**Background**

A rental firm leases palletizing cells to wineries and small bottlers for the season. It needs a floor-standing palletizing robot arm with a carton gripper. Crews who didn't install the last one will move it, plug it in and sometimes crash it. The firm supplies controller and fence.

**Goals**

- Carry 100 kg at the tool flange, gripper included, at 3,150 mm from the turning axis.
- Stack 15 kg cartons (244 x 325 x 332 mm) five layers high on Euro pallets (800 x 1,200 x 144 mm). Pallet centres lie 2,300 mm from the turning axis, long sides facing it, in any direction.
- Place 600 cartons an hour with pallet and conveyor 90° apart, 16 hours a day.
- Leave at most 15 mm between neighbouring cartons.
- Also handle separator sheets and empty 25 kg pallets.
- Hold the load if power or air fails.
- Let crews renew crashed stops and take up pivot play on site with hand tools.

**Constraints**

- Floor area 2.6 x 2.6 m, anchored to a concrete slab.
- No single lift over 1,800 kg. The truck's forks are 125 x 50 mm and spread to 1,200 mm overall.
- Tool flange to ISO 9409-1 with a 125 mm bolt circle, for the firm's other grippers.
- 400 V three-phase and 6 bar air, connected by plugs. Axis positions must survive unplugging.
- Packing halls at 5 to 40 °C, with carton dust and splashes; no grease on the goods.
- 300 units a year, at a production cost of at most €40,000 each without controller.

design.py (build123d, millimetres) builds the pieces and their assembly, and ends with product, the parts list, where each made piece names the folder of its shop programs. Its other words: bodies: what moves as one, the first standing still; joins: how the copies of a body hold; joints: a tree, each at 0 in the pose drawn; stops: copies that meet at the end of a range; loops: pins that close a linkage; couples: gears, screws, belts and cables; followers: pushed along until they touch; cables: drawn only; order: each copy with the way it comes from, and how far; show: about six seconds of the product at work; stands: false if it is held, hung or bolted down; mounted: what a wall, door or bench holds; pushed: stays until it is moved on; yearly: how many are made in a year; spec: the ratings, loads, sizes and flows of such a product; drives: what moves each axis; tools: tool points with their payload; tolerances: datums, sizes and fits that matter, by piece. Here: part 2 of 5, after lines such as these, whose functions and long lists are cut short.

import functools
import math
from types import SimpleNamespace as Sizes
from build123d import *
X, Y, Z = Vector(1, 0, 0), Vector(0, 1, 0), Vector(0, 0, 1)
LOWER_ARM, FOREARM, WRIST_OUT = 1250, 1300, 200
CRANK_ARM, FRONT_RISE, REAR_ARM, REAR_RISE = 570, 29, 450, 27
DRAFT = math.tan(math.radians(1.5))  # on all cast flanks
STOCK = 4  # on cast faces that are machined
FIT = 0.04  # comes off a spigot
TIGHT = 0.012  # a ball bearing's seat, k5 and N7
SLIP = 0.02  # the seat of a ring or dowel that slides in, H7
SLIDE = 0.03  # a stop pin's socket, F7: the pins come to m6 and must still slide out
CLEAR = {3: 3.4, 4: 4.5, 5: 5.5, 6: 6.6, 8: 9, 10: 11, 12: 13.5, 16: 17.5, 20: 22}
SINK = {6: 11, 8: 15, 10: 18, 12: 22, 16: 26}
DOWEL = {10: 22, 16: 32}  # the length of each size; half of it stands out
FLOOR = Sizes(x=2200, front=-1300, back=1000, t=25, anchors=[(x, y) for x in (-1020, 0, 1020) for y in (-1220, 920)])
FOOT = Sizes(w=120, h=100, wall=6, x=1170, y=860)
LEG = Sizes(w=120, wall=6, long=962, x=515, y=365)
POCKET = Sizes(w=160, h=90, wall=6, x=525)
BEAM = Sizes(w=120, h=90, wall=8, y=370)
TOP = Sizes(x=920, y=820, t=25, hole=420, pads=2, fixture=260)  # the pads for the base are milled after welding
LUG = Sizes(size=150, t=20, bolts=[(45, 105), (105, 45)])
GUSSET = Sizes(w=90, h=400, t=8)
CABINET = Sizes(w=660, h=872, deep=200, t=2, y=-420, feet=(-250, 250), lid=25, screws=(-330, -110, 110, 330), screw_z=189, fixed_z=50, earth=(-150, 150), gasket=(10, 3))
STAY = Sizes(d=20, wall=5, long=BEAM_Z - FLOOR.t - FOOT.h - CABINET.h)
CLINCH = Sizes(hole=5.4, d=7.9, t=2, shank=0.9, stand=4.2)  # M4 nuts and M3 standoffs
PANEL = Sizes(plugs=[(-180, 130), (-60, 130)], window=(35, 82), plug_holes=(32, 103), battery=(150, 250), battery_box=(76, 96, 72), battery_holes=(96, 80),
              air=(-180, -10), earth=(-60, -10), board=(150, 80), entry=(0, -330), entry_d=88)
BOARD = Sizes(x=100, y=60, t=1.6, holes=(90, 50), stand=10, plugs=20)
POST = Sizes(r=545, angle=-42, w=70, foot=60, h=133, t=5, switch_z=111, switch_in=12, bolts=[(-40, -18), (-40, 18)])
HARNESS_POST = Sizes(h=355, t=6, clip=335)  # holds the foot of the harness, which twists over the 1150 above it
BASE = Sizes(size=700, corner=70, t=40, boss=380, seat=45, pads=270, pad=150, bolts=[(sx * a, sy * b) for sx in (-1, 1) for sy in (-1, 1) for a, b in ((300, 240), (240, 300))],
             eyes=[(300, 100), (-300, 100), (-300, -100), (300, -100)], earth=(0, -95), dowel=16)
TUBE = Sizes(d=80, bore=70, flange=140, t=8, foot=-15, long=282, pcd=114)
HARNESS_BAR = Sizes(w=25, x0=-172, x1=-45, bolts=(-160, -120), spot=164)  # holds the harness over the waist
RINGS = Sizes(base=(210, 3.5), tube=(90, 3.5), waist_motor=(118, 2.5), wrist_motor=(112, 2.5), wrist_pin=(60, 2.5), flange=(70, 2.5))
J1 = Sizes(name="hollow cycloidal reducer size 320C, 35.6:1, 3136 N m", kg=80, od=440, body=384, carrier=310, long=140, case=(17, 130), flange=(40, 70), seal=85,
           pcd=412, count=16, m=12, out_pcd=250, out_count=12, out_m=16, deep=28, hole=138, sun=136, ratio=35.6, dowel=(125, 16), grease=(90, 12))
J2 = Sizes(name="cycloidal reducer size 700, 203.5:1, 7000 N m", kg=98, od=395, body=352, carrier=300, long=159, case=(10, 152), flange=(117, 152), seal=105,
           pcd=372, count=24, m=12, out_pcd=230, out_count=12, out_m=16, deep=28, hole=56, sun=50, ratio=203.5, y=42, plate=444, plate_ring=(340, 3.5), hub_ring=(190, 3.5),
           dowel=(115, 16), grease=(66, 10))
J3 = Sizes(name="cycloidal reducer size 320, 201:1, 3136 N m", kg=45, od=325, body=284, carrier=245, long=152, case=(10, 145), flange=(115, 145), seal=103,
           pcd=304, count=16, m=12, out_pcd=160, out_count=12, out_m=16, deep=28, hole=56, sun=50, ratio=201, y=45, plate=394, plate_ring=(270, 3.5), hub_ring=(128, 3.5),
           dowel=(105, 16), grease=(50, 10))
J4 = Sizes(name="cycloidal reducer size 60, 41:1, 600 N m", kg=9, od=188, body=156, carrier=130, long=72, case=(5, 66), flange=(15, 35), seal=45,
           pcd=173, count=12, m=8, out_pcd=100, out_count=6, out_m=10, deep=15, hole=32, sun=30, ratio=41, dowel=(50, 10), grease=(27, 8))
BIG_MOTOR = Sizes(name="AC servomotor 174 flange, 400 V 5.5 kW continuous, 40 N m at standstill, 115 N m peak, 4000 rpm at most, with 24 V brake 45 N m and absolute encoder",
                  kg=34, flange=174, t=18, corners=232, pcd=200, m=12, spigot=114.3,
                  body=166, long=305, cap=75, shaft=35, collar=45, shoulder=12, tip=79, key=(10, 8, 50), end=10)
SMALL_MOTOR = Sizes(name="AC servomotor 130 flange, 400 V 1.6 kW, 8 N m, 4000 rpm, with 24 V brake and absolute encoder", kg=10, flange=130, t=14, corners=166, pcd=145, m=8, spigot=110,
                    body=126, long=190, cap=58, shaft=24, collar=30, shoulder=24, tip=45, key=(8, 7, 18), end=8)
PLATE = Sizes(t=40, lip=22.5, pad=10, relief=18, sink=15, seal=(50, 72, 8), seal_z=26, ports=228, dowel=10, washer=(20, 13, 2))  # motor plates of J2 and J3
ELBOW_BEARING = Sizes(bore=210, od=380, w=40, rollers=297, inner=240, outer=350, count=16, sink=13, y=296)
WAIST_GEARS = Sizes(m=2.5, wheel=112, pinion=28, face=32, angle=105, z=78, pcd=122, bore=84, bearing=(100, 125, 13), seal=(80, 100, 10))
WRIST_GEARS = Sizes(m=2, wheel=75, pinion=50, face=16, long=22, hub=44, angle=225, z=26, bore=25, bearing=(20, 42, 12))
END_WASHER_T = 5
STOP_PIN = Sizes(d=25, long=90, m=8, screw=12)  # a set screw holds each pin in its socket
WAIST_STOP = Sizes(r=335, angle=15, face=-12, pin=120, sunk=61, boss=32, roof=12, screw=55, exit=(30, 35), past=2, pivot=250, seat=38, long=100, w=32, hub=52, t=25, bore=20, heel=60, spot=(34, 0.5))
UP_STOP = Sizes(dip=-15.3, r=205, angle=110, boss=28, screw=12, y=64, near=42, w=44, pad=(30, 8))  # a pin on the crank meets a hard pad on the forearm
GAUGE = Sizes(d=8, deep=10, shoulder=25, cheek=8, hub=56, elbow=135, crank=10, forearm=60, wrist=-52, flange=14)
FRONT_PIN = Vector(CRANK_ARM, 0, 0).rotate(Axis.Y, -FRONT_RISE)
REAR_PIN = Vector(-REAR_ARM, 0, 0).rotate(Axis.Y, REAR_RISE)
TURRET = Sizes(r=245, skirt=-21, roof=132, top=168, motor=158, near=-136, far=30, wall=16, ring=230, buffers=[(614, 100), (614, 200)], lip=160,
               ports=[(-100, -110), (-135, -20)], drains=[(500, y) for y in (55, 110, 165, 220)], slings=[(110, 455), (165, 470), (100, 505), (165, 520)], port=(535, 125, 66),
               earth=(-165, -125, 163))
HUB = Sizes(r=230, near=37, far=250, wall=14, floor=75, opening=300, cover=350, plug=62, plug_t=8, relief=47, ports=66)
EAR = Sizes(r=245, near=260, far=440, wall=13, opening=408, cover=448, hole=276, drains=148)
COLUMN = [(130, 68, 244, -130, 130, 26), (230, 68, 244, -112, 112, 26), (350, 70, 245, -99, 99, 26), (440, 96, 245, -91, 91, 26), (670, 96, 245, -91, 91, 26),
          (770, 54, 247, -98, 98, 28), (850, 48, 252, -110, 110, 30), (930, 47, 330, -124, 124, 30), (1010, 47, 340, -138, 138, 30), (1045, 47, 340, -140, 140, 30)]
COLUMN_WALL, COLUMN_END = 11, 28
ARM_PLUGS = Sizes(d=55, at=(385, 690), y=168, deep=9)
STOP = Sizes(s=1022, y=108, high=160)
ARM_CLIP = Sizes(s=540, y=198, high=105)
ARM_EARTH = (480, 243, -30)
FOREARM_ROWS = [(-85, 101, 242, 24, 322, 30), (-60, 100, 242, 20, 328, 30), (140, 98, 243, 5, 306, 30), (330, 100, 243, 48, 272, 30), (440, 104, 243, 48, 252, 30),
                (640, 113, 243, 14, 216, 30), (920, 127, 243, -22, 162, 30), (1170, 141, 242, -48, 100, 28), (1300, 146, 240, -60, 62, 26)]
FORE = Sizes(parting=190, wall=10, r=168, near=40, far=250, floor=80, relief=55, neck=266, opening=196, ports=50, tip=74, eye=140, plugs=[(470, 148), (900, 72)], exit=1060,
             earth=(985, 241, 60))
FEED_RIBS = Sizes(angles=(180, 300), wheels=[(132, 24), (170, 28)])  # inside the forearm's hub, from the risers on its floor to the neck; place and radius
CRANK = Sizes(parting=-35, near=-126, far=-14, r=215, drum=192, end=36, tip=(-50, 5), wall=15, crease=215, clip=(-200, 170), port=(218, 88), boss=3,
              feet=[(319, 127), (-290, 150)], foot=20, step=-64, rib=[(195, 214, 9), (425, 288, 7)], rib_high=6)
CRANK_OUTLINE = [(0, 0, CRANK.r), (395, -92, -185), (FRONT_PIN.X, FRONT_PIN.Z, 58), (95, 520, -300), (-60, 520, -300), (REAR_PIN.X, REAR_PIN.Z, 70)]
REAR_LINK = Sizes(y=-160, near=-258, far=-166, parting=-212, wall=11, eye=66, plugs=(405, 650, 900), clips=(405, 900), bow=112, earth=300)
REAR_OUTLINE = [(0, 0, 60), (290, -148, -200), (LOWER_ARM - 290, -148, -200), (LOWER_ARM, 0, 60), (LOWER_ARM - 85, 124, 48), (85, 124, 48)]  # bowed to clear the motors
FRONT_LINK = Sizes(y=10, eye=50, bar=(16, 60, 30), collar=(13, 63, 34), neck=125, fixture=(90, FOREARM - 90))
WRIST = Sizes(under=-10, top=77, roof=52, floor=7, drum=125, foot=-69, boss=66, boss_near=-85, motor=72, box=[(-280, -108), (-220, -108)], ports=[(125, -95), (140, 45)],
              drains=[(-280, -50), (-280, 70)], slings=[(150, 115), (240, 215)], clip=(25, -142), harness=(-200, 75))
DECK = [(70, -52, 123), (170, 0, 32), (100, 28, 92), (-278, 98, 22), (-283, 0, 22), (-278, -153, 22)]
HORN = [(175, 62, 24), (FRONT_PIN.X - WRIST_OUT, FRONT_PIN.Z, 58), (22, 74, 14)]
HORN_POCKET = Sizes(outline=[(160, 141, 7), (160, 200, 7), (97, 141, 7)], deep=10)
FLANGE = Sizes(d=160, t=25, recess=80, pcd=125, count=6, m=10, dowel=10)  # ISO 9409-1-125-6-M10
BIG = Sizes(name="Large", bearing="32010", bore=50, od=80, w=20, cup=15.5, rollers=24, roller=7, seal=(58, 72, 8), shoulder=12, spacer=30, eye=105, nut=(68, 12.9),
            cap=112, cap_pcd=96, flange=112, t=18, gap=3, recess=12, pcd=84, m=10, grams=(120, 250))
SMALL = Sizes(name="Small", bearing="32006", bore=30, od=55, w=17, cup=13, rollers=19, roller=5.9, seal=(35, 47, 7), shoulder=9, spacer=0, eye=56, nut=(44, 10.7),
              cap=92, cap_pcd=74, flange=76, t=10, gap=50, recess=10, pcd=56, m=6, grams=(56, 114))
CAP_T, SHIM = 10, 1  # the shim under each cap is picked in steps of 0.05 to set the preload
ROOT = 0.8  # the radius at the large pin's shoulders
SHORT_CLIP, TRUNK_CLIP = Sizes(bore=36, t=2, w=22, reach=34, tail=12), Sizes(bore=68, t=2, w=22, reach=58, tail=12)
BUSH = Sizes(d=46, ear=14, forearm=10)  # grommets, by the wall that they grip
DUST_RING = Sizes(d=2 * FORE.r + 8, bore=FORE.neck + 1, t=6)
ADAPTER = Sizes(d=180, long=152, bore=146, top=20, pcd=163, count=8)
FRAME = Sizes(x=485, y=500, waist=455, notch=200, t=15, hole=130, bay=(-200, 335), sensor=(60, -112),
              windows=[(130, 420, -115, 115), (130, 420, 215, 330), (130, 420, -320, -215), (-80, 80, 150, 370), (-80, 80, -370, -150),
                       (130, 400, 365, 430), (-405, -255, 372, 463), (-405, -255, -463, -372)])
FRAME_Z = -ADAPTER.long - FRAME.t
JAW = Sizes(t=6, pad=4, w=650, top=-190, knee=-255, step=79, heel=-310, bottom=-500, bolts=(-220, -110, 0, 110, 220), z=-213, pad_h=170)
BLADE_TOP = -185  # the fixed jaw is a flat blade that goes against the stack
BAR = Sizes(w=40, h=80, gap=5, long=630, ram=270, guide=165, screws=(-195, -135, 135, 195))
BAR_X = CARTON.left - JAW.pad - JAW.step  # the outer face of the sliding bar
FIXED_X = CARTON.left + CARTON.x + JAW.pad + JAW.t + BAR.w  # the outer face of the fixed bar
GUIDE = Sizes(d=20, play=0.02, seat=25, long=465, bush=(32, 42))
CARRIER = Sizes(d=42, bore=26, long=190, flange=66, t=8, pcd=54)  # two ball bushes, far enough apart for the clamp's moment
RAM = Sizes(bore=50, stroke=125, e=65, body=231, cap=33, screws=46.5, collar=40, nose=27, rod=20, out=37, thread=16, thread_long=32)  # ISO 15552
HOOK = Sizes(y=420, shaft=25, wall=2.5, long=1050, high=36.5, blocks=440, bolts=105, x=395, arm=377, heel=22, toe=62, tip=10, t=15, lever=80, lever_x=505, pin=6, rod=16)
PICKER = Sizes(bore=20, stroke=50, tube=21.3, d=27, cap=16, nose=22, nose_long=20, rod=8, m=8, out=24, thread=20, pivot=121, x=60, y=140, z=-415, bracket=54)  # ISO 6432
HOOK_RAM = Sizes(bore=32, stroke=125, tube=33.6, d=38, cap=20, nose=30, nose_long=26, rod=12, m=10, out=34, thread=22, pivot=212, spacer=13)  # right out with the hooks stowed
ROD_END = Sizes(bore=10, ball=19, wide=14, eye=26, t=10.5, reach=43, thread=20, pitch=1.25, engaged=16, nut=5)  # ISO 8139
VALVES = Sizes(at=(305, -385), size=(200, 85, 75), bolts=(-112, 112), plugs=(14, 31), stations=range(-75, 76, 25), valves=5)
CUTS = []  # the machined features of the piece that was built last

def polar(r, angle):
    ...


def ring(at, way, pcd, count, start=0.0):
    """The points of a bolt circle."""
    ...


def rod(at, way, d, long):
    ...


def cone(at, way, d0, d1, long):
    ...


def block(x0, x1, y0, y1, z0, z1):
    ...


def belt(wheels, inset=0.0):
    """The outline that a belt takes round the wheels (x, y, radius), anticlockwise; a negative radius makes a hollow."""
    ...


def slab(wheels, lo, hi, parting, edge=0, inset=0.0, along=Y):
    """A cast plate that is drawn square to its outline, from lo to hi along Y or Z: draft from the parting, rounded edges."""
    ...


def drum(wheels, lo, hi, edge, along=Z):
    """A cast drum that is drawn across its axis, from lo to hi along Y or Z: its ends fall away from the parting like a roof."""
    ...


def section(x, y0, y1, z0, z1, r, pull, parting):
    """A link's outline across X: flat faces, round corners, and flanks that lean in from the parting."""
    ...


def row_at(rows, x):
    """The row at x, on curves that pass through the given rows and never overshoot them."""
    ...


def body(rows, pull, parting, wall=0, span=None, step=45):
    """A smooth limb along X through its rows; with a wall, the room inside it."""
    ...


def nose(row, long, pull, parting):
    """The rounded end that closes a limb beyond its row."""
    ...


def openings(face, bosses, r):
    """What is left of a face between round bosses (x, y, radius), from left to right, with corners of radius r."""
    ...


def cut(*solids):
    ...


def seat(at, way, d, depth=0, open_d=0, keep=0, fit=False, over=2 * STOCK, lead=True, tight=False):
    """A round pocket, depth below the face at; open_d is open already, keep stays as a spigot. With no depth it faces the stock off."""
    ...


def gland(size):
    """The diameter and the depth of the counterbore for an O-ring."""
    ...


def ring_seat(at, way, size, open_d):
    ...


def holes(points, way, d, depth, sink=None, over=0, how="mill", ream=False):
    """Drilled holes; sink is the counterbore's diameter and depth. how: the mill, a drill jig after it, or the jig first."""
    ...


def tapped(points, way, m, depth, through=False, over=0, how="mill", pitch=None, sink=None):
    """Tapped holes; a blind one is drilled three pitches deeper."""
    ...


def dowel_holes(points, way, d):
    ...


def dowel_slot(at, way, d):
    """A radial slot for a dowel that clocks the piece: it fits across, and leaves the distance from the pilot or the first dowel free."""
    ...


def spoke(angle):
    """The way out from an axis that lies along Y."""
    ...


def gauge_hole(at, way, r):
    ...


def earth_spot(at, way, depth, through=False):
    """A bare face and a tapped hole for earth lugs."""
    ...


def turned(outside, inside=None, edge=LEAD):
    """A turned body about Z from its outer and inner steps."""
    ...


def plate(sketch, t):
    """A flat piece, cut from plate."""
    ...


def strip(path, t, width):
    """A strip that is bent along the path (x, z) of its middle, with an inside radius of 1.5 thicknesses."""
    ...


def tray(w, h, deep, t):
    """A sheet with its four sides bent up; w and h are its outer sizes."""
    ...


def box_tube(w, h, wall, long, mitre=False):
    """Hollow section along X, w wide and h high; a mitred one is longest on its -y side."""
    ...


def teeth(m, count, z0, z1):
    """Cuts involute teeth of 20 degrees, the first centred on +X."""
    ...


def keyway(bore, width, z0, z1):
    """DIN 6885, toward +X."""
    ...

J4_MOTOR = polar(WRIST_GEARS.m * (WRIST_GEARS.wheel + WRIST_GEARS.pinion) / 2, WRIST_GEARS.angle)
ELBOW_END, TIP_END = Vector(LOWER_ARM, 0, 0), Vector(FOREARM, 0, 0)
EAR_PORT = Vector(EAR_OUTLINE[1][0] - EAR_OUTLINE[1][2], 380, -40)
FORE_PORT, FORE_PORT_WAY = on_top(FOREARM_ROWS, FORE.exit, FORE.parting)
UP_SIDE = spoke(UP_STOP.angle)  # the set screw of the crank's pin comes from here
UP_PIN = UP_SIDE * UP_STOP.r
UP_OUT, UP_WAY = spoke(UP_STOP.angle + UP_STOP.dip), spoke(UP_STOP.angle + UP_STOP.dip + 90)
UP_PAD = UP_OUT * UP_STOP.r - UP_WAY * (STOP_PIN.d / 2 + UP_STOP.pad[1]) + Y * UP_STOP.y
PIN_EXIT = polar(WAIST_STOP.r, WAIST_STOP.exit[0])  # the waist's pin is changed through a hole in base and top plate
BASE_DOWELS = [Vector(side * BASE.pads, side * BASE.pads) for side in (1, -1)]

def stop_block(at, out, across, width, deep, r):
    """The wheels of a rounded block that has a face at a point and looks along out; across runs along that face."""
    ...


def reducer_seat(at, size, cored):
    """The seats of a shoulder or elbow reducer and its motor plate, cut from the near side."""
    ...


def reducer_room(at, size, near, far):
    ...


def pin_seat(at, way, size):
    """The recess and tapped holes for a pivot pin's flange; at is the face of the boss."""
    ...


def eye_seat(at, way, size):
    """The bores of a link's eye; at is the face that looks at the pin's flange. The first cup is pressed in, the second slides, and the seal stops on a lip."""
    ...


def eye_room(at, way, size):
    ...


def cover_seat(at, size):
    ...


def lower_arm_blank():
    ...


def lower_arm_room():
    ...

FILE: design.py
def make_lower_arm():
    with BuildPart() as arm:
        add(lower_arm_blank())
        cut(lower_arm_room())
        tapped(ring((0, HUB.floor, 0), Y, 2 * HUB.ports, 2, 90), Y, 10, HUB.floor - HUB.near - 10, through=True, how="first", pitch=1)  # grease
        holes(ring(ELBOW_END + Y * (ELBOW_BEARING.y - 10), Y, 2 * EAR.drains, 4, 45), Y, 6.6, 32, how="first")  # drains
        # the hub's face
        seat((0, HUB.near, 0), -Y, 2 * HUB.r + 2, open_d=J2.carrier - 10)
        seat((0, HUB.near, 0), -Y, J2.carrier, J2.y - HUB.near, open_d=180, fit=True)
        ring_seat(Y * J2.y, -Y, J2.hub_ring, 180)
        seat(Y * HUB.relief, -Y, HUB.plug, HUB.plug_t, open_d=HUB.plug - 2 * STOCK, fit=True, over=0)
        dowel_slot((J2.dowel[0], J2.y, 0), -Y, J2.dowel[1])
        gauge_hole(Y * GAUGE.hub, spoke(GAUGE.shoulder - 90), HUB.r)
        # from the far side
        cover_seat(Vector(0, HUB.far, 0), HUB)
        holes(ring((0, HUB.floor, 0), Y, J2.out_pcd, J2.out_count, 15), Y, CLEAR[J2.out_m], HUB.floor - J2.y, sink=(28, 2))
        earth_spot(ARM_EARTH, Y, COLUMN_WALL, through=True)
        cover_seat(ELBOW_END + Y * EAR.far, EAR)
        seat(ELBOW_END + Y * (ELBOW_BEARING.y + 8), Y, ELBOW_BEARING.od, 8, open_d=314, fit=True, over=0)
        tapped(ring(ELBOW_END + Y * ELBOW_BEARING.y, Y, ELBOW_BEARING.outer, ELBOW_BEARING.count), Y, 12, 22)
        for way in (Z, -Z):
            holes([Vector(s, ARM_PLUGS.y, 0) + way * row_at(COLUMN, s)[4] for s in ARM_PLUGS.at], way, ARM_PLUGS.d, 22, over=8, how="jig")
        holes([EAR_PORT], -X, BUSH.d, 22, over=4, how="jig")  # the harness goes in here
        tapped([(STOP.s, STOP.y, -STOP.high)], -Z, 10, 20, how="jig")
        tapped([(ARM_CLIP.s, ARM_CLIP.y, -ARM_CLIP.high)], -Z, 8, 14, how="jig")
    return arm.part


@functools.cache
def forearm_blank():
    with BuildPart() as casting:
        add(body(FOREARM_ROWS, "y", FORE.parting))
        add(nose(FOREARM_ROWS[0], -30, "y", FORE.parting))
        add(slab([(0, 0, FORE.r)], FORE.near - STOCK, FORE.far, FORE.parting, (6, 6)))
        add(slab([(0, 0, FORE.neck / 2 + 3)], FORE.far - 10, ELBOW_BEARING.y + 8 + STOCK, FORE.parting, 0))
        add(slab([(FOREARM, 0, FORE.tip)], FORE.eye, FORE.eye + BIG.eye + STOCK, FORE.parting, 6))
        face = UP_PAD + UP_WAY * (DRAFT * (FORE.parting - UP_STOP.y)) - UP_OUT * 16
        add(slab(stop_block(face, UP_WAY, UP_OUT, 92, UP_STOP.w + 6, 12), UP_STOP.near, FOREARM_ROWS[1][1] + 6, FORE.parting, (4, 0)))
    return casting.part


@functools.cache
def forearm_room():
    with BuildPart() as room:
        add(body(FOREARM_ROWS, "y", FORE.parting, FORE.wall, (FOREARM_ROWS[0][0] + 5, FOREARM - 75)))
        add(slab([(0, 0, FORE.r - 14)], FORE.floor, FORE.far - 24, FORE.parting, 14))
        rib = slab([(at, 0, r) for at, r in FEED_RIBS.wheels], FORE.near, FORE.far, FORE.near)
        cut(*[rib.rotate(Axis.Y, -angle) for angle in FEED_RIBS.angles])
        add(rod((0, FORE.far - 40, 0), Y, FORE.opening, 105))
        add(rod((0, FORE.near - 10, 0), Y, HUB.plug - 2 * STOCK, 60))
        add(rod((0, FORE.relief, 0), -Y, 124, 25))  # clear of the carrier's middle
        add([rod((s, 210, z), Y, ARM_PLUGS.d - 5, 40) for s, z in FORE.plugs])
        add(eye_room(TIP_END + Y * FORE.eye, Y, BIG))
    return room.part


def make_forearm():
    with BuildPart() as arm:
        add(forearm_blank())
        cut(forearm_room())
        tapped(ring((0, FORE.floor, 0), Y, 2 * FORE.ports, 2, 90), Y, 10, FORE.floor - FORE.near - 15, through=True, how="first", pitch=1)  # grease
        seat((0, FORE.near, 0), -Y, 2 * FORE.r + 2, open_d=J3.carrier - 10)
        seat((0, FORE.near, 0), -Y, J3.carrier, J3.y - FORE.near, open_d=124, fit=True)
        ring_seat(Y * J3.y, -Y, J3.hub_ring, 124)
        seat(Y * FORE.relief, -Y, HUB.plug, HUB.plug_t, open_d=HUB.plug - 2 * STOCK, fit=True, over=0)
        dowel_slot((J3.dowel[0], J3.y, 0), -Y, J3.dowel[1])
        gauge_hole(Y * GAUGE.forearm, spoke(GAUGE.elbow), FORE.r - DRAFT * (FORE.parting - GAUGE.forearm))
        tapped([UP_PAD], UP_WAY - Y * DRAFT, 10, 22, how="jig")
        spigot = Y * (ELBOW_BEARING.y + 8)
        seat(spigot, Y, FORE.neck + 12, open_d=FORE.opening)
        seat(spigot, Y, FORE.neck + 12, 8, keep=ELBOW_BEARING.bore - FIT, over=0)
        tapped(ring(Y * ELBOW_BEARING.y, Y, ELBOW_BEARING.inner, ELBOW_BEARING.count), Y, 12, 27)
        holes(ring((0, FORE.floor, 0), Y, J3.out_pcd, J3.out_count, 15), Y, CLEAR[J3.out_m], FORE.floor - J3.y, sink=(32, 1))
        earth_spot(FORE.earth, Y, FORE.wall, through=True)
        eye_seat(TIP_END + Y * FORE.eye, Y, BIG)
        holes([(s, row_at(FOREARM_ROWS, s)[2], z) for s, z in FORE.plugs], Y, ARM_PLUGS.d, 20, over=4, how="jig")
        holes([FORE_PORT], FORE_PORT_WAY, BUSH.d, 18, over=4, how="jig")  # the harness comes out here
    return arm.part


def crank_bosses(start):
    """The stop pin's boss, and two feet through which the crank is screwed down to be milled"""
    wheels = [(UP_PIN.X, UP_PIN.Z, UP_STOP.boss), *[(x, z, CRANK.foot) for x, z in CRANK.feet]]
    return [slab([wheel], start, CRANK.end, CRANK.parting, (0, 3)) for wheel in wheels]


@functools.cache
def crank_blank():
    tip, reach = CRANK.tip[0], CRANK_ARM - 66
    along = FRONT_PIN.normalized()
    wedge = [along * s + Y * y for s, y in ((CRANK.crease, CRANK.near), (reach, tip), (700, tip), (700, -200), (CRANK.crease, -200))]
    across = along.cross(Y) * 400
    taper = Solid.extrude(Face(Wire.make_polygon([p - across for p in wedge])), across * 2)
    arms = (slab(CRANK_OUTLINE, CRANK.near, CRANK.far, CRANK.parting, (0, 6)) - taper).solid()
    near = [f for f in arms.faces() if f.normal_at().Y < -0.8]
    rim = [e for f in near for e in f.edges() if sum(any(e.is_same(other) for other in g.edges()) for g in near) == 1]
    with BuildPart() as casting:
        add(arms.fillet(9, rim))
        add(slab([(0, 0, CRANK.drum)], CRANK.parting, CRANK.end, CRANK.parting, (0, 12)))
        add(slab([(FRONT_PIN.X, FRONT_PIN.Z, 49)], CRANK.parting, CRANK.tip[1], CRANK.parting, (0, 4)))
        add(slab([(REAR_PIN.X, REAR_PIN.Z, 66)], REAR_LINK.y + BIG.gap + BIG.t - BIG.recess, -100, CRANK.parting, (3, 0)))
        add(slab(CRANK.rib, CRANK.near - CRANK.rib_high, CRANK.parting, CRANK.parting) - Pos(Y * -CRANK.rib_high) * taper)
        add(slab([(*CRANK.port, 25)], CRANK.near - CRANK.boss, CRANK.near + 20, CRANK.parting, (2, 0)))
        add(crank_bosses(CRANK.parting))
    return casting.part


@functools.cache
def crank_room():
    along = FRONT_PIN.normalized()
    slope = along * (CRANK_ARM - 66 - CRANK.crease) + Y * (CRANK.tip[0] - CRANK.near)
    floor = Plane(along * CRANK.crease + Y * (CRANK.near + CRANK.wall), z_dir=along.cross(Y).cross(slope))
    webs = openings(Face(belt(CRANK_OUTLINE, CRANK.wall + 2)), [(0, 0, CRANK.drum + 14), (FRONT_PIN.X, FRONT_PIN.Z, 75)], 14)
    rear, front = [Solid.extrude(Pos(0, CRANK.near + CRANK.wall, 0) * (Plane.XZ * f), Y * (CRANK.far + 2 - CRANK.near - CRANK.wall)) for f in webs]
    with BuildPart() as room:
        add([rear, front.split(floor)])
        cut(*crank_bosses(CRANK.near))
        add(reducer_room(Vector(), J3, CRANK.near - 2, CRANK.end + 2))
        add(slab([(0, 0, CRANK.drum - 16)], CRANK.parting + 3, CRANK.end - 14, 0, 10))
        gallery = [(160, -32), (170, -38), (177, -52), (177, -100), (197, -100), (197, -30), (176, -24), (160, -24)]  # cores out the wall round the reducer
        add(Solid.revolve(Face(Wire.make_polygon(gallery)), 360, Axis.Y))
    return room.part


def make_crank():
    with BuildPart() as crank:
        add(crank_blank())
        cut(crank_room())
        holes([(x, CRANK.end, z) for x, z in CRANK.feet], Y, CLEAR[12], CRANK.end - CRANK.step, how="first")
        holes([(x, CRANK.step, z) for x, z in CRANK.feet], Y, CLEAR[8], CRANK.step - CRANK.near, how="first")
        cut(*[cone((x, CRANK.step, z), -Y, CLEAR[12], CLEAR[8], 1.4) for x, z in CRANK.feet])  # the drill's point
        reducer_seat(Vector(), J3, J3.body - 2 * STOCK)
        pin_seat(REAR_PIN + Y * (REAR_LINK.y + BIG.gap + BIG.t - BIG.recess), -Y, BIG)
        pin_seat(FRONT_PIN + Y * CRANK.tip[0], -Y, SMALL)
        tapped([(CRANK.clip[0], CRANK.near, CRANK.clip[1])], -Y, 8, CRANK.wall, through=True)
        tapped([(CRANK.port[0], CRANK.near - CRANK.boss, CRANK.port[1])], -Y, 10, 30, through=True)
        holes([UP_PIN + Y * CRANK.end], Y, STOP_PIN.d + SLIDE, STOP_PIN.long / 2 + 1, how="jig", ream=True)
        holes([UP_PIN + Y * CRANK.near], -Y, CLEAR[8], CRANK.end - STOP_PIN.long / 2 - CRANK.near, how="jig")  # for a drift that knocks a broken pin out
        tapped([UP_PIN + UP_SIDE * UP_STOP.boss + Y * UP_STOP.screw], UP_SIDE, STOP_PIN.m, UP_STOP.boss - STOP_PIN.d / 2 + 1, through=True, how="jig")
        gauge_hole(Y * GAUGE.crank, spoke(GAUGE.elbow), CRANK.drum - DRAFT * (GAUGE.crank - CRANK.parting))
    return crank.part


LINK_EARTH = Vector(REAR_LINK.earth, REAR_LINK.near + 2, REAR_LINK.bow)


@functools.cache
def rear_link_blank():
    with BuildPart() as casting:
        add(slab(REAR_OUTLINE, REAR_LINK.near, REAR_LINK.far, REAR_LINK.parting, 18))
        add([slab([(x, 0, REAR_LINK.eye)], REAR_LINK.y - BIG.eye - STOCK, REAR_LINK.y, REAR_LINK.parting, 4) for x in (0, LOWER_ARM)])
    return casting.part


@functools.cache
def rear_link_room():
    with BuildPart() as room:
        add(slab(REAR_OUTLINE, REAR_LINK.near + REAR_LINK.wall, REAR_LINK.far - REAR_LINK.wall, REAR_LINK.parting, 9, inset=REAR_LINK.wall))
        cut(*[rod((x, REAR_LINK.y, 0), -Y, 2 * REAR_LINK.eye - 8, BIG.eye) for x in (0, LOWER_ARM)])
        add([rod((s, -190, REAR_LINK.bow), Y, ARM_PLUGS.d - 5, 30) for s in REAR_LINK.plugs])
        add([eye_room(Vector(x, REAR_LINK.y, 0), -Y, BIG) for x in (0, LOWER_ARM)])
    return room.part


def make_rear_link():
    with BuildPart() as link:
        add(rear_link_blank())
        cut(rear_link_room())
        for x in (0, LOWER_ARM):
            eye_seat(Vector(x, REAR_LINK.y, 0), -Y, BIG)
        tapped([(s, REAR_LINK.near, REAR_LINK.bow) for s in REAR_LINK.clips], -Y, 8, REAR_LINK.wall + 1, through=True, over=1, how="first")
        earth_spot(LINK_EARTH, -Y, REAR_LINK.wall, through=True)
        holes([(s, REAR_LINK.far, REAR_LINK.bow) for s in REAR_LINK.plugs], Y, ARM_PLUGS.d, 20, over=2, how="jig")
    return link.part


@functools.cache
def front_link_blank():
    parting = FRONT_LINK.y + SMALL.eye / 2
    bar = lambda x0, x1, y0, y1, half: Solid.make_loft([section(x, y0, y1, -half, half, 9, "y", parting) for x in (x0, x1)], ruled=True)
    with BuildPart() as casting:
        add(bar(0, FOREARM, *FRONT_LINK.bar))
        for x0, x1 in ((0, FRONT_LINK.neck), (FOREARM - FRONT_LINK.neck, FOREARM)):
            add(bar(x0, x1, *FRONT_LINK.collar))
        add([slab([(x, 0, FRONT_LINK.eye + 2)], FRONT_LINK.y, FRONT_LINK.y + SMALL.eye + STOCK, parting, 3) for x in (0, FOREARM)])
    return casting.part


def front_link_room():
    return Compound([eye_room(Vector(x, FRONT_LINK.y, 0), Y, SMALL) for x in (0, FOREARM)])


def make_front_link():
    with BuildPart() as link:
        add(front_link_blank())
        cut(*front_link_room().solids())
        y0, y1, _ = FRONT_LINK.collar
        holes([(x, y1, 0) for x in FRONT_LINK.fixture], Y, CLEAR[8], y1 - y0, how="first")  # for the milling fixture
        for x in (0, FOREARM):
            eye_seat(Vector(x, FRONT_LINK.y, 0), Y, SMALL)
    return link.part


WRIST_PIN = Vector(-WRIST_OUT, FORE.eye - BIG.gap - BIG.t + BIG.recess, 0)
HORN_PIN = FRONT_PIN - X * WRIST_OUT
WRIST_CLIP = Vector(*WRIST.harness, WRIST.motor) - X * SHORT_CLIP.reach


@functools.cache
def wrist_blank():
    with BuildPart() as casting:
        add(drum(DECK, WRIST.under, WRIST.top + 1, 10))
        add(drum([(0, 0, WRIST.drum)], WRIST.foot - 6, 20, 5))
        add(slab([(-WRIST_OUT, 0, WRIST.boss + 2)], WRIST.boss_near, WRIST_PIN.Y, 0, (18, 3)))
        add(slab([(-100, -40, 10), (-100, 10, 10), (-170, 10, 10), (-170, -40, 10)], -55, 55, 0, 6))
        add(slab(HORN, CRANK.tip[0], CRANK.tip[1], 0, (8, 3)))
        cut(slab(HORN_POCKET.outline, CRANK.tip[0] - 1, CRANK.tip[0] + HORN_POCKET.deep, CRANK.tip[0] - 1, (0, 4)))
    return casting.part


@functools.cache
def wrist_room():
    with BuildPart() as room:
        add(slab(DECK, WRIST.floor, WRIST.roof - STOCK, 30, 6, inset=13, along=Z))
        add(slab([(-WRIST_OUT, 0, WRIST.boss - 12)], WRIST.boss_near + 14, 90, 0, 8))
        cut(block(-300, -100, -100, 125, WRIST.roof - STOCK, 70), rod((-WRIST_OUT, 86, 0), Y, 2 * WRIST.boss, 40))
        add(rod((-WRIST_OUT, 80, 0), Y, 54, WRIST_PIN.Y - 78))  # shut by the pin's flange
        add(rod((0, 0, WRIST.foot - 12), Z, J4.body - 2 * STOCK, 50))
        add(rod((0, 0, WRIST.foot + 30), Z, 2 * WRIST.drum - 32, WRIST.floor - WRIST.foot - 20))
    return room.part


def make_wrist_housing():
    motor = J4_MOTOR + Z * WRIST.motor
    with BuildPart() as housing:
        add(wrist_blank())
        cut(wrist_room())
        for points in (WRIST.ports, WRIST.drains):  # the grease inlet, and vents and drains of the gear case
            tapped([(x, y, WRIST.top + 1) for x, y in points], Z, 10, WRIST.top - WRIST.under + 2, through=True, how="first", pitch=1)
        holes([(x, CRANK.tip[0], z) for x, z in WRIST.slings], -Y, CLEAR[8], CRANK.tip[1] - CRANK.tip[0], how="first")  # for the milling fixture
        pin_seat(WRIST_PIN, Y, BIG)
        ring_seat(WRIST_PIN - Y * BIG.recess, Y, RINGS.wrist_pin, 54)
        pin_seat(HORN_PIN + Y * CRANK.tip[0], -Y, SMALL)
        seat(motor, Z, SMALL_MOTOR.corners + 4)
        ring_seat(motor, Z, RINGS.wrist_motor, 0)
        seat(motor - Z * gland(RINGS.wrist_motor)[1], Z, SMALL_MOTOR.spigot, WRIST.motor - WRIST.roof + STOCK, fit=True, over=0)
        tapped(ring(motor, Z, SMALL_MOTOR.pcd, 4, 45), Z, 8, 14)
        for x, y in WRIST.box:
            seat((x, y, WRIST.motor), Z, 26)
        seat((*WRIST.clip, WRIST.motor), Z, 70)
        seat(WRIST_CLIP + X * 21, Z, 76)
        tapped([WRIST_CLIP, *[(x, y, WRIST.motor) for x, y in (*WRIST.box, WRIST.clip)]], Z, 8, 16)
        seat((0, 0, WRIST.foot), -Z, 2 * WRIST.drum + 4, open_d=J4.body - 2 * STOCK, over=10)
        seat((0, 0, WRIST.foot), -Z, J4.body, 31, open_d=J4.body - 2 * STOCK, fit=True, over=0)
        tapped(ring((0, 0, WRIST.foot), -Z, J4.pcd, J4.count, 15), -Z, J4.m, 19)
        _, od, wide = WRIST_GEARS.bearing
        seat((0, 0, WRIST.roof), -Z, od + 16)
        seat((0, 0, WRIST.roof), -Z, od + SLIP, wide, fit=True, over=0)
        seat((0, 0, WRIST.roof + wide), -Z, od - 8, 2, over=0)
        gauge_hole(Z * GAUGE.wrist, Y, WRIST.drum)
    return housing.part


PLATE_PORTS = ring(Z * PLATE.t, Z, PLATE.ports, 2, -70)


def motor_plate_blank(size):
    half = BIG_MOTOR.flange / 2 - 14
    with BuildPart() as casting:
        add(slab([(0, 0, size.plate / 2)], -STOCK, PLATE.t, PLATE.lip + 6, (0, 4), along=Z))
        add(slab([(half, -half, 22), (half, half, 22), (-half, half, 22), (-half, -half, 22)], PLATE.t - 5, PLATE.t + PLATE.pad + STOCK, PLATE.lip + 6, along=Z))
        cut(cone((0, 0, -STOCK), Z, size.carrier + 16, size.carrier + 8, PLATE.relief + STOCK))
        cut(cone((0, 0, PLATE.relief), Z, 62, 60, PLATE.lip + 6 - PLATE.relief), cone((0, 0, PLATE.lip + 6), Z, 60, 64, 30))
    return casting.part


def motor_plate(size):
    top = Z * (PLATE.t + PLATE.pad)
    with BuildPart() as disc:
        add(motor_plate_blank(size))
        seat((0, 0, 0), -Z, size.plate + 4, open_d=size.carrier + 8)
        seat((0, 0, 0), -Z, size.plate + 4, PLATE.lip, keep=size.od - FIT, over=0)
        ring_seat((0, 0, 0), -Z, size.plate_ring, size.carrier + 8)
        first, second = ring((0, 0, 0), Z, size.pcd, 2)  # a hole and a slot centre the motor on the two dowels of the reducer's case
        holes([first], -Z, PLATE.dowel + SLIP, DOWEL[PLATE.dowel] / 2 + 1, ream=True)
        dowel_slot(second, -Z, PLATE.dowel)
        seat(top, Z, BIG_MOTOR.corners + 24, open_d=PLATE.seal[1] - 10)
        seat(top, Z, BIG_MOTOR.spigot, 8, open_d=60, fit=True, over=0, tight=True)
        seat(top - Z * 8, Z, PLATE.seal[1], top.Z - 8 - PLATE.seal_z, open_d=60, fit=True, over=0)
        tapped(ring(top, Z, BIG_MOTOR.pcd, 4, 45), Z, 12, 20)
        holes(ring(Z * PLATE.t, Z, size.pcd, size.count, 180 / size.count), Z, CLEAR[size.m], PLATE.t, sink=(SINK[size.m], PLATE.sink))
        tapped(PLATE_PORTS, Z, 10, PLATE.t - PLATE.relief, through=True, how="first", pitch=1)  # grease drain and vent
    return disc.part


def make_shoulder_motor_plate():
    return motor_plate(J2)


def make_elbow_motor_plate():
    return motor_plate(J3)


# ================================================================ pedestal
CORNERS = ((1, 1), (-1, 1), (-1, -1), (1, -1))
INNER = Vector(FOOT.x / 2 - FOOT.w, FOOT.y / 2 - FOOT.w)
LUG_BOLTS = [(sx * (INNER.X - a), sy * (INNER.Y - b)) for sx, sy in CORNERS for a, b in LUG.bolts]
POST_AT = Rot(0, 0, POST.angle) * Pos(POST.r, 0, TOP.pads)
HARNESS_POST_AT = Pos(-TRUNK_CLIP.reach, TRUNK_CLIP.bore / 2 + TRUNK_CLIP.t + HARNESS_POST.t, FLOOR.t) * Rot(0, 0, -90)
TOP_FIXTURE = ring((0, 0, 0), Z, 2 * TOP.fixture, 4)


def grid(x, y, at=(0, 0)):
    return [(at[0] + sx * x / 2, at[1] + sy * y / 2) for sx, sy in CORNERS]


def make_floor_plate():
    with BuildPart() as floor:
        with BuildSketch() as shape:
            with Locations((0, (FLOOR.front + FLOOR.back) / 2)):
                RectangleRounded(FLOOR.x, FLOOR.back - FLOOR.front, 20)
            with Locations(FLOOR.anchors):
                Circle(13, mode=Mode.SUBTRACT)
        plate(shape.sketch, FLOOR.t)
        tapped([(x, y, FLOOR.t) for x, y in LUG_BOLTS], Z, 20, FLOOR.t, through=True, how="jig")
        tapped([(HARNESS_POST_AT * Pos(x, y)).position for x, y in POST.bolts], Z, 8, 17, how="jig")
    return floor.part


def make_long_foot():
    with BuildPart() as foot:
        box_tube(FOOT.w, FOOT.h, FOOT.wall, FOOT.x, mitre=True)
        tapped([(x, 0, FOOT.h / 2) for x in CABINET.feet], Z, 6, FOOT.wall, through=True, how="jig")
    return foot.part


def vented_tube(w, h, wall, long, mitre=False):
    box_tube(w, h, wall, long, mitre)
    holes([(0, w / 2, 0)], Y, 6, wall + 3, how="jig")  # vent for welding


def make_short_foot():
    with BuildPart() as foot:
        vented_tube(FOOT.w, FOOT.h, FOOT.wall, FOOT.y, mitre=True)
    return foot.part


def make_leg():
    with BuildPart() as leg:
        vented_tube(LEG.w, LEG.w, LEG.wall, LEG.long)
    return leg.part


def make_cross_beam():
    with BuildPart() as beam:
        vented_tube(BEAM.w, BEAM.h, BEAM.wall, 2 * POCKET.x - POCKET.w)
        tapped([(x, 0, -BEAM.h / 2) for x in CABINET.feet], -Z, 8, BEAM.wall, through=True, how="jig")
    return beam.part


def round_bar(d, long, wall=0):
    """A length of round bar or, with a wall, of tube."""
    CUTS.append(Sizes(kind="round", d=d, long=long, wall=wall))
    add(rod((0, 0, 0), Z, d, long))
    if wall:
        cut(rod((0, 0, 0), Z, d - 2 * wall, long))


def make_cabinet_stay():
    with BuildPart() as stay:
        round_bar(STAY.d, STAY.long, STAY.wall)
    return stay.part


def make_fork_pocket():  # open at both ends for a truck's forks
    with BuildPart() as pocket:
        box_tube(POCKET.w, POCKET.h, POCKET.wall, FOOT.y)
    return pocket.part


def make_anchor_lug():
    with BuildPart() as lug:
        with BuildSketch() as shape:
            Polygon((12, 0), (LUG.size, 0), (LUG.size, 80), (80, LUG.size), (0, LUG.size), (0, 12), align=None)
            with Locations(LUG.bolts):
                Circle(CLEAR[20] / 2, mode=Mode.SUBTRACT)
        plate(shape.sketch, LUG.t)
    return lug.part


def make_gusset():
    with BuildPart() as gusset:
        with BuildSketch() as shape:
            Polygon((12, 0), (GUSSET.w, 0), (GUSSET.w, 15), (15, GUSSET.h), (0, GUSSET.h), (0, 12), align=None)
            add(Face(belt([(26, 36, 10), (50, 36, 10), (22, 220, 6)])), mode=Mode.SUBTRACT)
        plate(shape.sketch, GUSSET.t)
    return gusset.part


def make_top_plate():
    with BuildPart() as top:
        with BuildSketch() as shape:
            RectangleRounded(TOP.x, TOP.y, 15)
            Circle(TOP.hole / 2, mode=Mode.SUBTRACT)
            with Locations((PIN_EXIT.X, PIN_EXIT.Y)):
                Circle(WAIST_STOP.exit[1] / 2, mode=Mode.SUBTRACT)
        plate(shape.sketch, TOP.t)
        holes([p + Z * TOP.t for p in TOP_FIXTURE], Z, CLEAR[8], TOP.t, how="first")  # for the milling fixture
        level = TOP.t - TOP.pads
        for x, y in grid(2 * BASE.pads, 2 * BASE.pads):
            seat((x, y, TOP.t), Z, BASE.pad + 6, TOP.pads, over=1)
        tapped([(x, y, level) for x, y in BASE.bolts], Z, 20, level, through=True, how="jig")
        dowel_holes([p + Z * level for p in BASE_DOWELS], Z, BASE.dowel)
        tapped([(POST_AT * Pos(x, y, level)).position for x, y in POST.bolts], Z, 8, 17, how="jig")
    return top.part

def make_switch_post():
    with BuildPart() as post:
        strip([(-POST.foot, POST.t / 2), (POST.t / 2, POST.t / 2), (POST.t / 2, POST.h)], POST.t, POST.w)
        holes([(x, y, POST.t) for x, y in POST.bolts], Z, CLEAR[8], POST.t, how="laser")
        tapped([(POST.t, 0, POST.switch_z)], X, 18, POST.t, through=True, how="jig", pitch=1)
    return post.part


def make_harness_post():
    p = HARNESS_POST
    with BuildPart() as post:
        strip([(-POST.foot, p.t / 2), (p.t / 2, p.t / 2), (p.t / 2, p.h)], p.t, POST.w)
        holes([(x, y, p.t) for x, y in POST.bolts], Z, CLEAR[8], p.t, how="laser")
        tapped([(p.t, 0, p.clip)], X, 8, p.t, through=True, how="jig")
    return post.part


def make_stop_pawl():
    s = WAIST_STOP
    with BuildPart() as pawl:
        with BuildSketch() as shape:
            with Locations((s.long / 2, 0)):
                SlotCenterToCenter(s.long, s.w)
            Circle(s.hub / 2)
        plate(shape.sketch, s.t)
        seat((0, 0, s.t), Z, *s.spot, over=1.5)  # the screw's head stays clear of the hub, however thick the plate comes
        holes([(0, 0, s.t)], Z, s.bore + 0.5, s.t, how="jig")
    return pawl.part


def windows(points, w, h, t):
    """Cut-outs in the floor of a tray."""
    with BuildSketch() as shape:
        with Locations(points):
            RectangleRounded(w, h, 2)
    CUTS.append(Sizes(kind="windows", faces=shape.faces()))
    cut(*[Solid.extrude(f, Z * t) for f in shape.faces()])


def make_cabinet():  # the corner seams of cabinet and panel are shut with sealant before painting
    c = CABINET
    with BuildPart() as cabinet:
        tray(c.w, c.h, c.deep, c.t)
        holes([(x, -c.h / 2, c.fixed_z) for x in c.feet], -Y, CLEAR[6], c.t, how="laser")
        holes([(x, c.h / 2, c.fixed_z) for x in c.feet], Y, CLEAR[8], c.t, how="laser")
        holes([(c.earth[0], c.h / 2, c.earth[1])], Y, CLEAR[6], c.t, how="laser")
        for way in (X, -X):
            holes([way * (c.w / 2) + Vector(0, y, c.screw_z) for y in c.screws], way, CLINCH.hole, c.t, how="jig")
    return cabinet.part


PANEL_NUTS = [p for at in PANEL.plugs for p in grid(*PANEL.plug_holes, at)] + grid(*PANEL.battery_holes, PANEL.battery)


def make_connector_panel():
    c = CABINET
    with BuildPart() as panel:
        tray(c.w + 2 * c.t, c.h + 2 * c.t + 2, c.lid, c.t)
        windows(PANEL.plugs, *PANEL.window, c.t)
        holes([PANEL.battery], -Z, 16, c.t, how="laser")
        holes([PANEL.entry], -Z, PANEL.entry_d, c.t, how="laser")
        holes([PANEL.air], -Z, 16.5, c.t, how="laser")
        holes([PANEL.earth], -Z, CLEAR[6], c.t, how="laser")
        for way in (X, -X):
            holes([way * (c.w / 2 + c.t) + Vector(0, y, c.deep + 2 * c.t - c.screw_z) for y in c.screws], way, CLEAR[4], c.t, how="laser")
        holes(PANEL_NUTS, -Z, CLINCH.hole, c.t, how="jig")
        holes(grid(*BOARD.holes, PANEL.board), -Z, CLINCH.stand, c.t, how="jig")
    return panel.part


def make_battery_board():
    with BuildPart() as board:
        with BuildSketch():
            Rectangle(BOARD.x, BOARD.y)
            with Locations(grid(*BOARD.holes)):
                Circle(1.6, mode=Mode.SUBTRACT)
        extrude(amount=BOARD.t)
    return board.part


# ================================================================ gears, shafts, pins and covers
def make_cable_tube():
    with BuildPart() as tube:
        turned([(TUBE.d, TUBE.foot, TUBE.long)], [(TUBE.bore, TUBE.foot, TUBE.long)])  # precision tube, h9
    return tube.part


def make_tube_flange():
    with BuildPart() as flange:
        with BuildSketch() as shape:
            Circle(TUBE.flange / 2)
            Circle(TUBE.d / 2 + 0.15, mode=Mode.SUBTRACT)
            with PolarLocations(TUBE.pcd / 2, 4, 45):
                Circle(CLEAR[6] / 2, mode=Mode.SUBTRACT)
        plate(shape.sketch, TUBE.t)
    return flange.part


def make_centre_gear():
    g = WAIST_GEARS
    seat_z = TURRET.roof - g.z
    with BuildPart() as gear:
        turned([(g.m * (g.wheel + 2), 0, g.face), (g.bearing[0] + 8, g.face, seat_z), (g.bearing[0] + TIGHT, seat_z, seat_z + g.bearing[2])],
               [(J1.sun + FIT, 0, 4), (g.bore, 4, seat_z + g.bearing[2])])
        teeth(g.m, g.wheel, 0, g.face)
        holes(ring((0, 0, g.face), Z, g.pcd, 8), Z, CLEAR[6], g.face - 4, how="jig")
    return gear.part


def spur_gear(g, count, bore, key, face, long, hub):
    with BuildPart() as gear:
        turned([(g.m * (count + 2), 0, face)] + [(hub, face, long)] * (long > face), [(bore + FIT / 2, 0, long)])
        teeth(g.m, count, 0, face)
        keyway(bore, key, 0, long)
    return gear.part


def make_waist_pinion():
    return spur_gear(WAIST_GEARS, WAIST_GEARS.pinion, BIG_MOTOR.shaft, BIG_MOTOR.key[0], WAIST_GEARS.face + 4, BIG_MOTOR.tip - BIG_MOTOR.shoulder + 1, 56)


def make_wrist_pinion():
    return spur_gear(WRIST_GEARS, WRIST_GEARS.pinion, SMALL_MOTOR.shaft, SMALL_MOTOR.key[0], WRIST_GEARS.long, WRIST_GEARS.long, 0)


def make_wrist_wheel():  # its rim runs 6 under the cast roof
    return spur_gear(WRIST_GEARS, WRIST_GEARS.wheel, WRIST_GEARS.bore, SMALL_MOTOR.key[0], WRIST_GEARS.face, WRIST_GEARS.long, WRIST_GEARS.hub)


def end_washer(m):
    with BuildPart() as washer:
        with BuildSketch() as shape:
            Circle(m.shaft / 2 + 4)
            Circle(CLEAR[m.end] / 2, mode=Mode.SUBTRACT)
        plate(shape.sketch, END_WASHER_T)
    return washer.part


def make_large_end_washer():
    return end_washer(BIG_MOTOR)


def make_small_end_washer():
    return end_washer(SMALL_MOTOR)


def make_elbow_dust_seal():
    with BuildPart() as seal:
        with BuildSketch() as shape:
            Circle(DUST_RING.d / 2)
            Circle(DUST_RING.bore / 2, mode=Mode.SUBTRACT)
        plate(shape.sketch, DUST_RING.t)
    return seal.part


def stack(size):
    """Where the outer bearing of a pivot ends."""
    return size.shoulder + 2 * size.w + size.spacer


def pivot_pin(size):
    back = -size.gap - size.t
    with BuildPart() as pin:
        turned([(size.flange - FIT, back, -size.gap), (size.seal[0] - FIT / 2, -size.gap, size.shoulder), (size.bore, size.shoulder, stack(size) + size.nut[1] + 2)], edge=0.8)
        if size is BIG:
            fillet([pin.edges().filter_by(GeomType.CIRCLE).filter_by_position(Axis.Z, z, z).sort_by(SortBy.RADIUS)[0] for z in (-size.gap, size.shoulder)], ROOT)
        CUTS.append(Sizes(kind="thread", d=size.bore, pitch=1.5, z0=stack(size) - 3, z1=stack(size) + size.nut[1] + 2))
        face, way = (-size.gap, Z) if size is BIG else (back, -Z)
        holes(ring((0, 0, face), way, size.pcd, 6), way, CLEAR[size.m], size.t, sink=(SINK[size.m], size.m + 0.5))
    return pin.part


def make_large_pin():
    return pivot_pin(BIG)


def make_small_pin():
    return pivot_pin(SMALL)


def bearing_cap(size):
    deep = stack(size) - size.eye - SHIM
    with BuildPart() as cap:
        turned([(size.od - FIT, deep, 0), (size.cap, 0, CAP_T)], [(size.nut[0] + 3, deep, deep + size.nut[1] + 5), (0, deep + size.nut[1] + 5, CAP_T)], edge=0.8)
        holes(ring((0, 0, CAP_T), Z, size.cap_pcd, 4, 45), Z, CLEAR[6], CAP_T, sink=(SINK[6], 6))
    return cap.part


def make_large_cap():
    return bearing_cap(BIG)


def make_small_cap():
    return bearing_cap(SMALL)


def cap_shim(size):
    with BuildPart() as shim:
        with BuildSketch() as shape:
            Circle(size.cap / 2)
            Circle(size.od / 2 + 0.5, mode=Mode.SUBTRACT)
            with PolarLocations(size.cap_pcd / 2, 4, 45):
                Circle(CLEAR[6] / 2, mode=Mode.SUBTRACT)
        plate(shape.sketch, SHIM)
    return shim.part


def make_large_shim():
    return cap_shim(BIG)


def make_small_shim():
    return cap_shim(SMALL)


def make_bearing_spacer():
    with BuildPart() as spacer:
        turned([(BIG.bore + 8, 0, BIG.spacer)], [(BIG.bore + 0.2, 0, BIG.spacer)], edge=0.5)
    return spacer.part


def round_cover(size):
    with BuildPart() as cover:
        with BuildSketch() as shape:
            Circle(size.cover / 2)
            with PolarLocations(size.cover / 2 - 10, 8, 22.5):
                Circle(CLEAR[6] / 2, mode=Mode.SUBTRACT)
        plate(shape.sketch, 3)
    return cover.part


def make_shoulder_cover():
    return round_cover(HUB)


def make_elbow_cover():
    return round_cover(EAR)


CARRIER_TURN = -15  # of the wrist reducer's carrier on the tool flange
FLANGE_DOWEL = polar(J4.dowel[0], CARRIER_TURN) + Z * FLANGE.t


def make_tool_flange():
    f = FLANGE
    with BuildPart() as flange:
        d, deep = gland(RINGS.flange)
        turned([(f.d, 0, f.t + 3)], [(f.recess, 0, 8), (0, 8, f.t - deep), (d, f.t - deep, f.t), (J4.carrier, f.t, f.t + 3)], edge=0.5)
        holes(ring((0, 0, 0), -Z, J4.out_pcd, J4.out_count, CARRIER_TURN), -Z, CLEAR[J4.out_m], f.t, sink=(17, 12))
        tapped(ring((0, 0, 0), -Z, f.pcd, f.count), -Z, f.m, f.t + 3, through=True, how="first")
        holes(ring((0, 0, 0), -Z, f.pcd, 1, 30), -Z, f.dowel, 12, ream=True)
        tapped([(0, 0, 8)], -Z, 10, f.t - deep - 8, through=True, how="first", pitch=1)  # the grease leaves under the reducer
        dowel_slot(FLANGE_DOWEL, Z, J4.dowel[1])
        gauge_hole(Z * GAUGE.flange, Y, f.d / 2)
    return flange.part


# ================================================================ gripper
BAR_Z = JAW.z - FRAME_Z
SHAFT_Z = FRAME_Z - HOOK.high
ROD_X = HOOK.lever_x + HOOK.t / 2 + 2 + ROD_END.wide / 2
THROW = HOOK.lever * math.sqrt(0.5)
NEAR_TIP, FAR_TIP = Vector(-ROD_X, THROW - HOOK.y, SHAFT_Z - THROW), Vector(-ROD_X, THROW + HOOK.y, SHAFT_Z + THROW)
RAM_TIP = Vector(ROD_X, -HOOK.y - THROW, SHAFT_Z + THROW)
RAM_SPAN = HOOK_RAM.pivot + HOOK_RAM.out + HOOK_RAM.stroke + HOOK_RAM.thread - ROD_END.engaged + ROD_END.reach
RAM_PIVOT = Vector(ROD_X, RAM_TIP.Y + math.sqrt(RAM_SPAN**2 - (15 - ADAPTER.long - RAM_TIP.Z) ** 2), 15 - ADAPTER.long)
RAM_BLOCK_END, RAM_BLOCK_BOLTS, RAM_PIN_SUNK = ROD_X - 8.1 - HOOK_RAM.spacer, (-66, -42), 24 - HOOK_RAM.spacer
GUIDE_START = BAR_X + BAR.w - GUIDE.seat
BAR_BOLTS = [(FIXED_X - BAR.w / 2, y) for y in BAR.screws]
BLOCK_BOLTS = [(sx * HOOK.blocks, sy * HOOK.y + k * HOOK.bolts / 2) for sx, sy in CORNERS for k in (-1, 1)]


def make_gripper_adapter():
    a = ADAPTER
    with BuildPart() as adapter:
        turned([(a.d, -a.long, 0), (FLANGE.recess - FIT, 0, 6)], [(a.bore, -a.long, -a.top), (50, -a.top, 6)])
        holes(ring((0, 0, 0), Z, FLANGE.pcd, FLANGE.count), Z, CLEAR[FLANGE.m], a.top, how="jig")
        holes(ring((0, 0, 0), Z, FLANGE.pcd, 1, -30), Z, FLANGE.dowel + SLIP, 12, how="jig", ream=True)
        tapped(ring((0, 0, -a.long), -Z, a.pcd, a.count, 22.5), -Z, 8, 18, how="jig")
        holes(ring((0, 0, -a.long), -Z, a.pcd, 2), -Z, 8, 14, how="jig", ream=True)
    return adapter.part


def make_gripper_frame():
    f = FRAME
    with BuildPart() as frame:
        with BuildSketch() as shape:
            half = [(f.x, f.y), (f.notch + 45, f.y), (f.notch, f.waist), (-f.notch, f.waist), (-f.notch - 45, f.y), (-f.x, f.y)]
            bay = [(-f.x, f.bay[1]), f.bay, (f.bay[0], -f.bay[1]), (-f.x, -f.bay[1])]
            Polygon(*half, *bay, *[(-x, -y) for x, y in half], align=None)
            fillet(shape.vertices(), 12)
            for x0, x1, y0, y1 in f.windows:
                with Locations(((x0 + x1) / 2, (y0 + y1) / 2)):
                    RectangleRounded(x1 - x0, y1 - y0, 25, mode=Mode.SUBTRACT)
            Circle(f.hole / 2, mode=Mode.SUBTRACT)
        plate(shape.sketch, f.t)
        top = lambda points: [(x, y, f.t) for x, y in points]
        holes(ring((0, 0, f.t), Z, ADAPTER.pcd, ADAPTER.count, 22.5) + top(BAR_BOLTS), Z, CLEAR[8], f.t, how="jig")
        holes(ring((0, 0, f.t), Z, ADAPTER.pcd, 2), Z, 8.05, f.t, how="jig", ream=True)
        tapped(top([f.sensor]), Z, 18, f.t, through=True, how="jig", pitch=1)
        tapped(top(BLOCK_BOLTS), Z, 10, f.t, through=True, how="jig")
        tapped(top([(VALVES.at[0] + x, VALVES.at[1]) for x in VALVES.bolts] + [(RAM_BLOCK_END + x, RAM_PIVOT.Y) for x in RAM_BLOCK_BOLTS]), Z, 6, f.t, through=True, how="jig")
    return frame.part


def sawn(x0, x1, y0, y1, z0, z1, axis):
    """A length of flat bar."""
    CUTS.append(Sizes(kind="bar", lo=(x0, y0, z0), hi=(x1, y1, z1), axis=axis))
    add(block(x0, x1, y0, y1, z0, z1))


def make_fixed_bar():  # carries the blade, the guides' bushes and the piston rods, all above the cartons
    with BuildPart() as bar:
        sawn(0, BAR.w, -BAR.long / 2, BAR.long / 2, -BAR.h, 0, "Y")
        tapped([(BAR.w, y, BAR_Z) for y in JAW.bolts], X, 8, 18)
        holes([(0, sy * BAR.ram, BAR_Z) for sy in (-1, 1)], -X, CLEAR[16], BAR.w, sink=(38, 20))
        for sy in (-1, 1):
            seat((BAR.w, sy * BAR.guide, BAR_Z), X, CARRIER.d, BAR.w + 1, fit=True, over=0)
            tapped(ring((BAR.w, sy * BAR.guide, BAR_Z), X, CARRIER.pcd, 4, 45), X, 6, 15)
        tapped([(BAR.w / 2, y, 0) for y in BAR.screws], Z, 8, 18, how="jig")
    return bar.part


def make_sliding_bar():  # carries the cranked jaw, the cylinders and the guide shafts
    with BuildPart() as bar:
        sawn(0, BAR.w, -BAR.long / 2, BAR.long / 2, -BAR.h, -BAR.gap, "Y")
        tapped([(0, y, BAR_Z) for y in JAW.bolts], -X, 8, 18)
        holes([(0, y, z) for sy in (-1, 1) for y, z in grid(RAM.screws, RAM.screws, (sy * BAR.ram, BAR_Z))], -X, CLEAR[8], BAR.w, sink=(SINK[8], 9))
        holes([(0, sy * BAR.guide, BAR_Z) for sy in (-1, 1)], -X, CLEAR[8], BAR.w, sink=(SINK[8], 9))
        for sy in (-1, 1):
            seat((BAR.w, sy * BAR.ram, BAR_Z), X, RAM.collar + 0.2, 5, over=0)
            seat((BAR.w, sy * BAR.guide, BAR_Z), X, GUIDE.d, GUIDE.seat, fit=True, over=0)
    return bar.part


def make_bush_carrier():
    c, (od, long) = CARRIER, GUIDE.bush
    with BuildPart() as carrier:
        turned([(c.d - FIT, 0, BAR.w), (c.flange, BAR.w, BAR.w + c.t), (c.d, BAR.w + c.t, c.long)],
               [(od - TIGHT, 0, long), (c.bore, long, c.long - long), (od - TIGHT, c.long - long, c.long)], edge=0.5)
        holes(ring((0, 0, BAR.w + c.t), Z, c.pcd, 4, 45), Z, CLEAR[6], c.t, how="jig")
    return carrier.part


def make_harness_bar():
    b = HARNESS_BAR
    with BuildPart() as bar:
        sawn(b.x0, b.x1, -b.w / 2, b.w / 2, 0, b.w, "X")
        holes([(x, 0, b.w) for x in b.bolts], Z, CLEAR[8], b.w, how="jig")
        tapped([(-TRUNK_CLIP.reach, b.w / 2, b.w / 2)], Y, 8, 16, how="jig")
    return bar.part


def make_guide_shaft():
    with BuildPart() as shaft:
        round_bar(GUIDE.d - GUIDE.play, GUIDE.long)
        tapped([(0, 0, 0)], -Z, 8, 18, how="jig")
    return shaft.part


def make_clamp_blade():
    notch = CARRIER.flange + 4
    with BuildPart() as blade:
        with BuildSketch() as shape:
            with Locations((0, (BLADE_TOP + JAW.bottom) / 2)):
                RectangleRounded(JAW.w, BLADE_TOP - JAW.bottom, 8)
            with Locations([(side * BAR.guide, JAW.z + notch / 2) for side in (-1, 1)]):
                SlotCenterToCenter(notch, notch, 90, mode=Mode.SUBTRACT)
            with Locations([(side * BAR.ram, JAW.z) for side in (-1, 1)]):
                Circle(17, mode=Mode.SUBTRACT)
            with Locations([(x, JAW.z) for x in JAW.bolts]):
                Circle(CLEAR[8] / 2, mode=Mode.SUBTRACT)
        plate(shape.sketch, JAW.t)
    return blade.part


def make_clamp_plate():
    j, outer = JAW, JAW.step - JAW.t
    with BuildPart() as jaw:
        strip([(-j.t / 2, j.top), (-j.t / 2, j.knee), (j.step - j.t / 2, j.heel), (j.step - j.t / 2, j.bottom)], j.t, j.w)
        holes([(-j.t, y, j.z) for y in j.bolts], -X, CLEAR[8], j.t, how="laser")
        tapped([(outer, sy * PICKER.y + k * 19, PICKER.z + 28) for sy in (-1, 1) for k in (-1, 1)], -X, 5, j.t, through=True, how="jig")
    return jaw.part


def make_clamp_pad():
    with BuildPart() as pad:
        with BuildSketch() as shape:
            RectangleRounded(JAW.w - 10, JAW.pad_h, 5)
        plate(shape.sketch, JAW.pad)
    return pad.part


def make_picker_bracket():
    with BuildPart() as bracket:
        strip([(-1.5, 40), (-1.5, -1.5), (-PICKER.x - 22, -1.5)], 3, PICKER.bracket)
        holes([(-3, k * 19, 28) for k in (-1, 1)], -X, CLEAR[5], 3, how="laser")
        holes([(-PICKER.x, 0, 0)], Z, PICKER.nose + 0.5, 3, how="laser")
    return bracket.part


HOOK_STATIONS = (-HOOK.lever_x, -HOOK.x, HOOK.x, HOOK.lever_x)


def make_hook_shaft():
    with BuildPart() as shaft:
        round_bar(HOOK.shaft, HOOK.long, HOOK.wall)
        holes([(HOOK.shaft / 2, 0, HOOK.long / 2 + z) for z in HOOK_STATIONS], X, HOOK.pin, HOOK.shaft, over=1, how="jig")
    return shaft.part


def make_pallet_hook():  # its toe lies level under the pallet's deck
    h = HOOK
    with BuildPart() as hook:
        with BuildSketch() as shape:
            Polygon((0, -16), (h.arm + h.heel, -13), (h.arm + h.heel, 13), (h.arm + h.tip, h.toe), (h.arm, h.toe), (h.arm, 13), (0, 16), align=None)
            Circle(26)
            fillet(shape.vertices().filter_by(lambda v: v.X > 100), 4)
        plate(shape.sketch, HOOK.t)
        holes([(0, 0, HOOK.t)], Z, HOOK.shaft + FIT, HOOK.t, how="jig", ream=True)
        holes([polar(26, 225) + Z * (HOOK.t / 2)], polar(1, 225), HOOK.pin, 56, over=1, how="jig")
    return hook.part
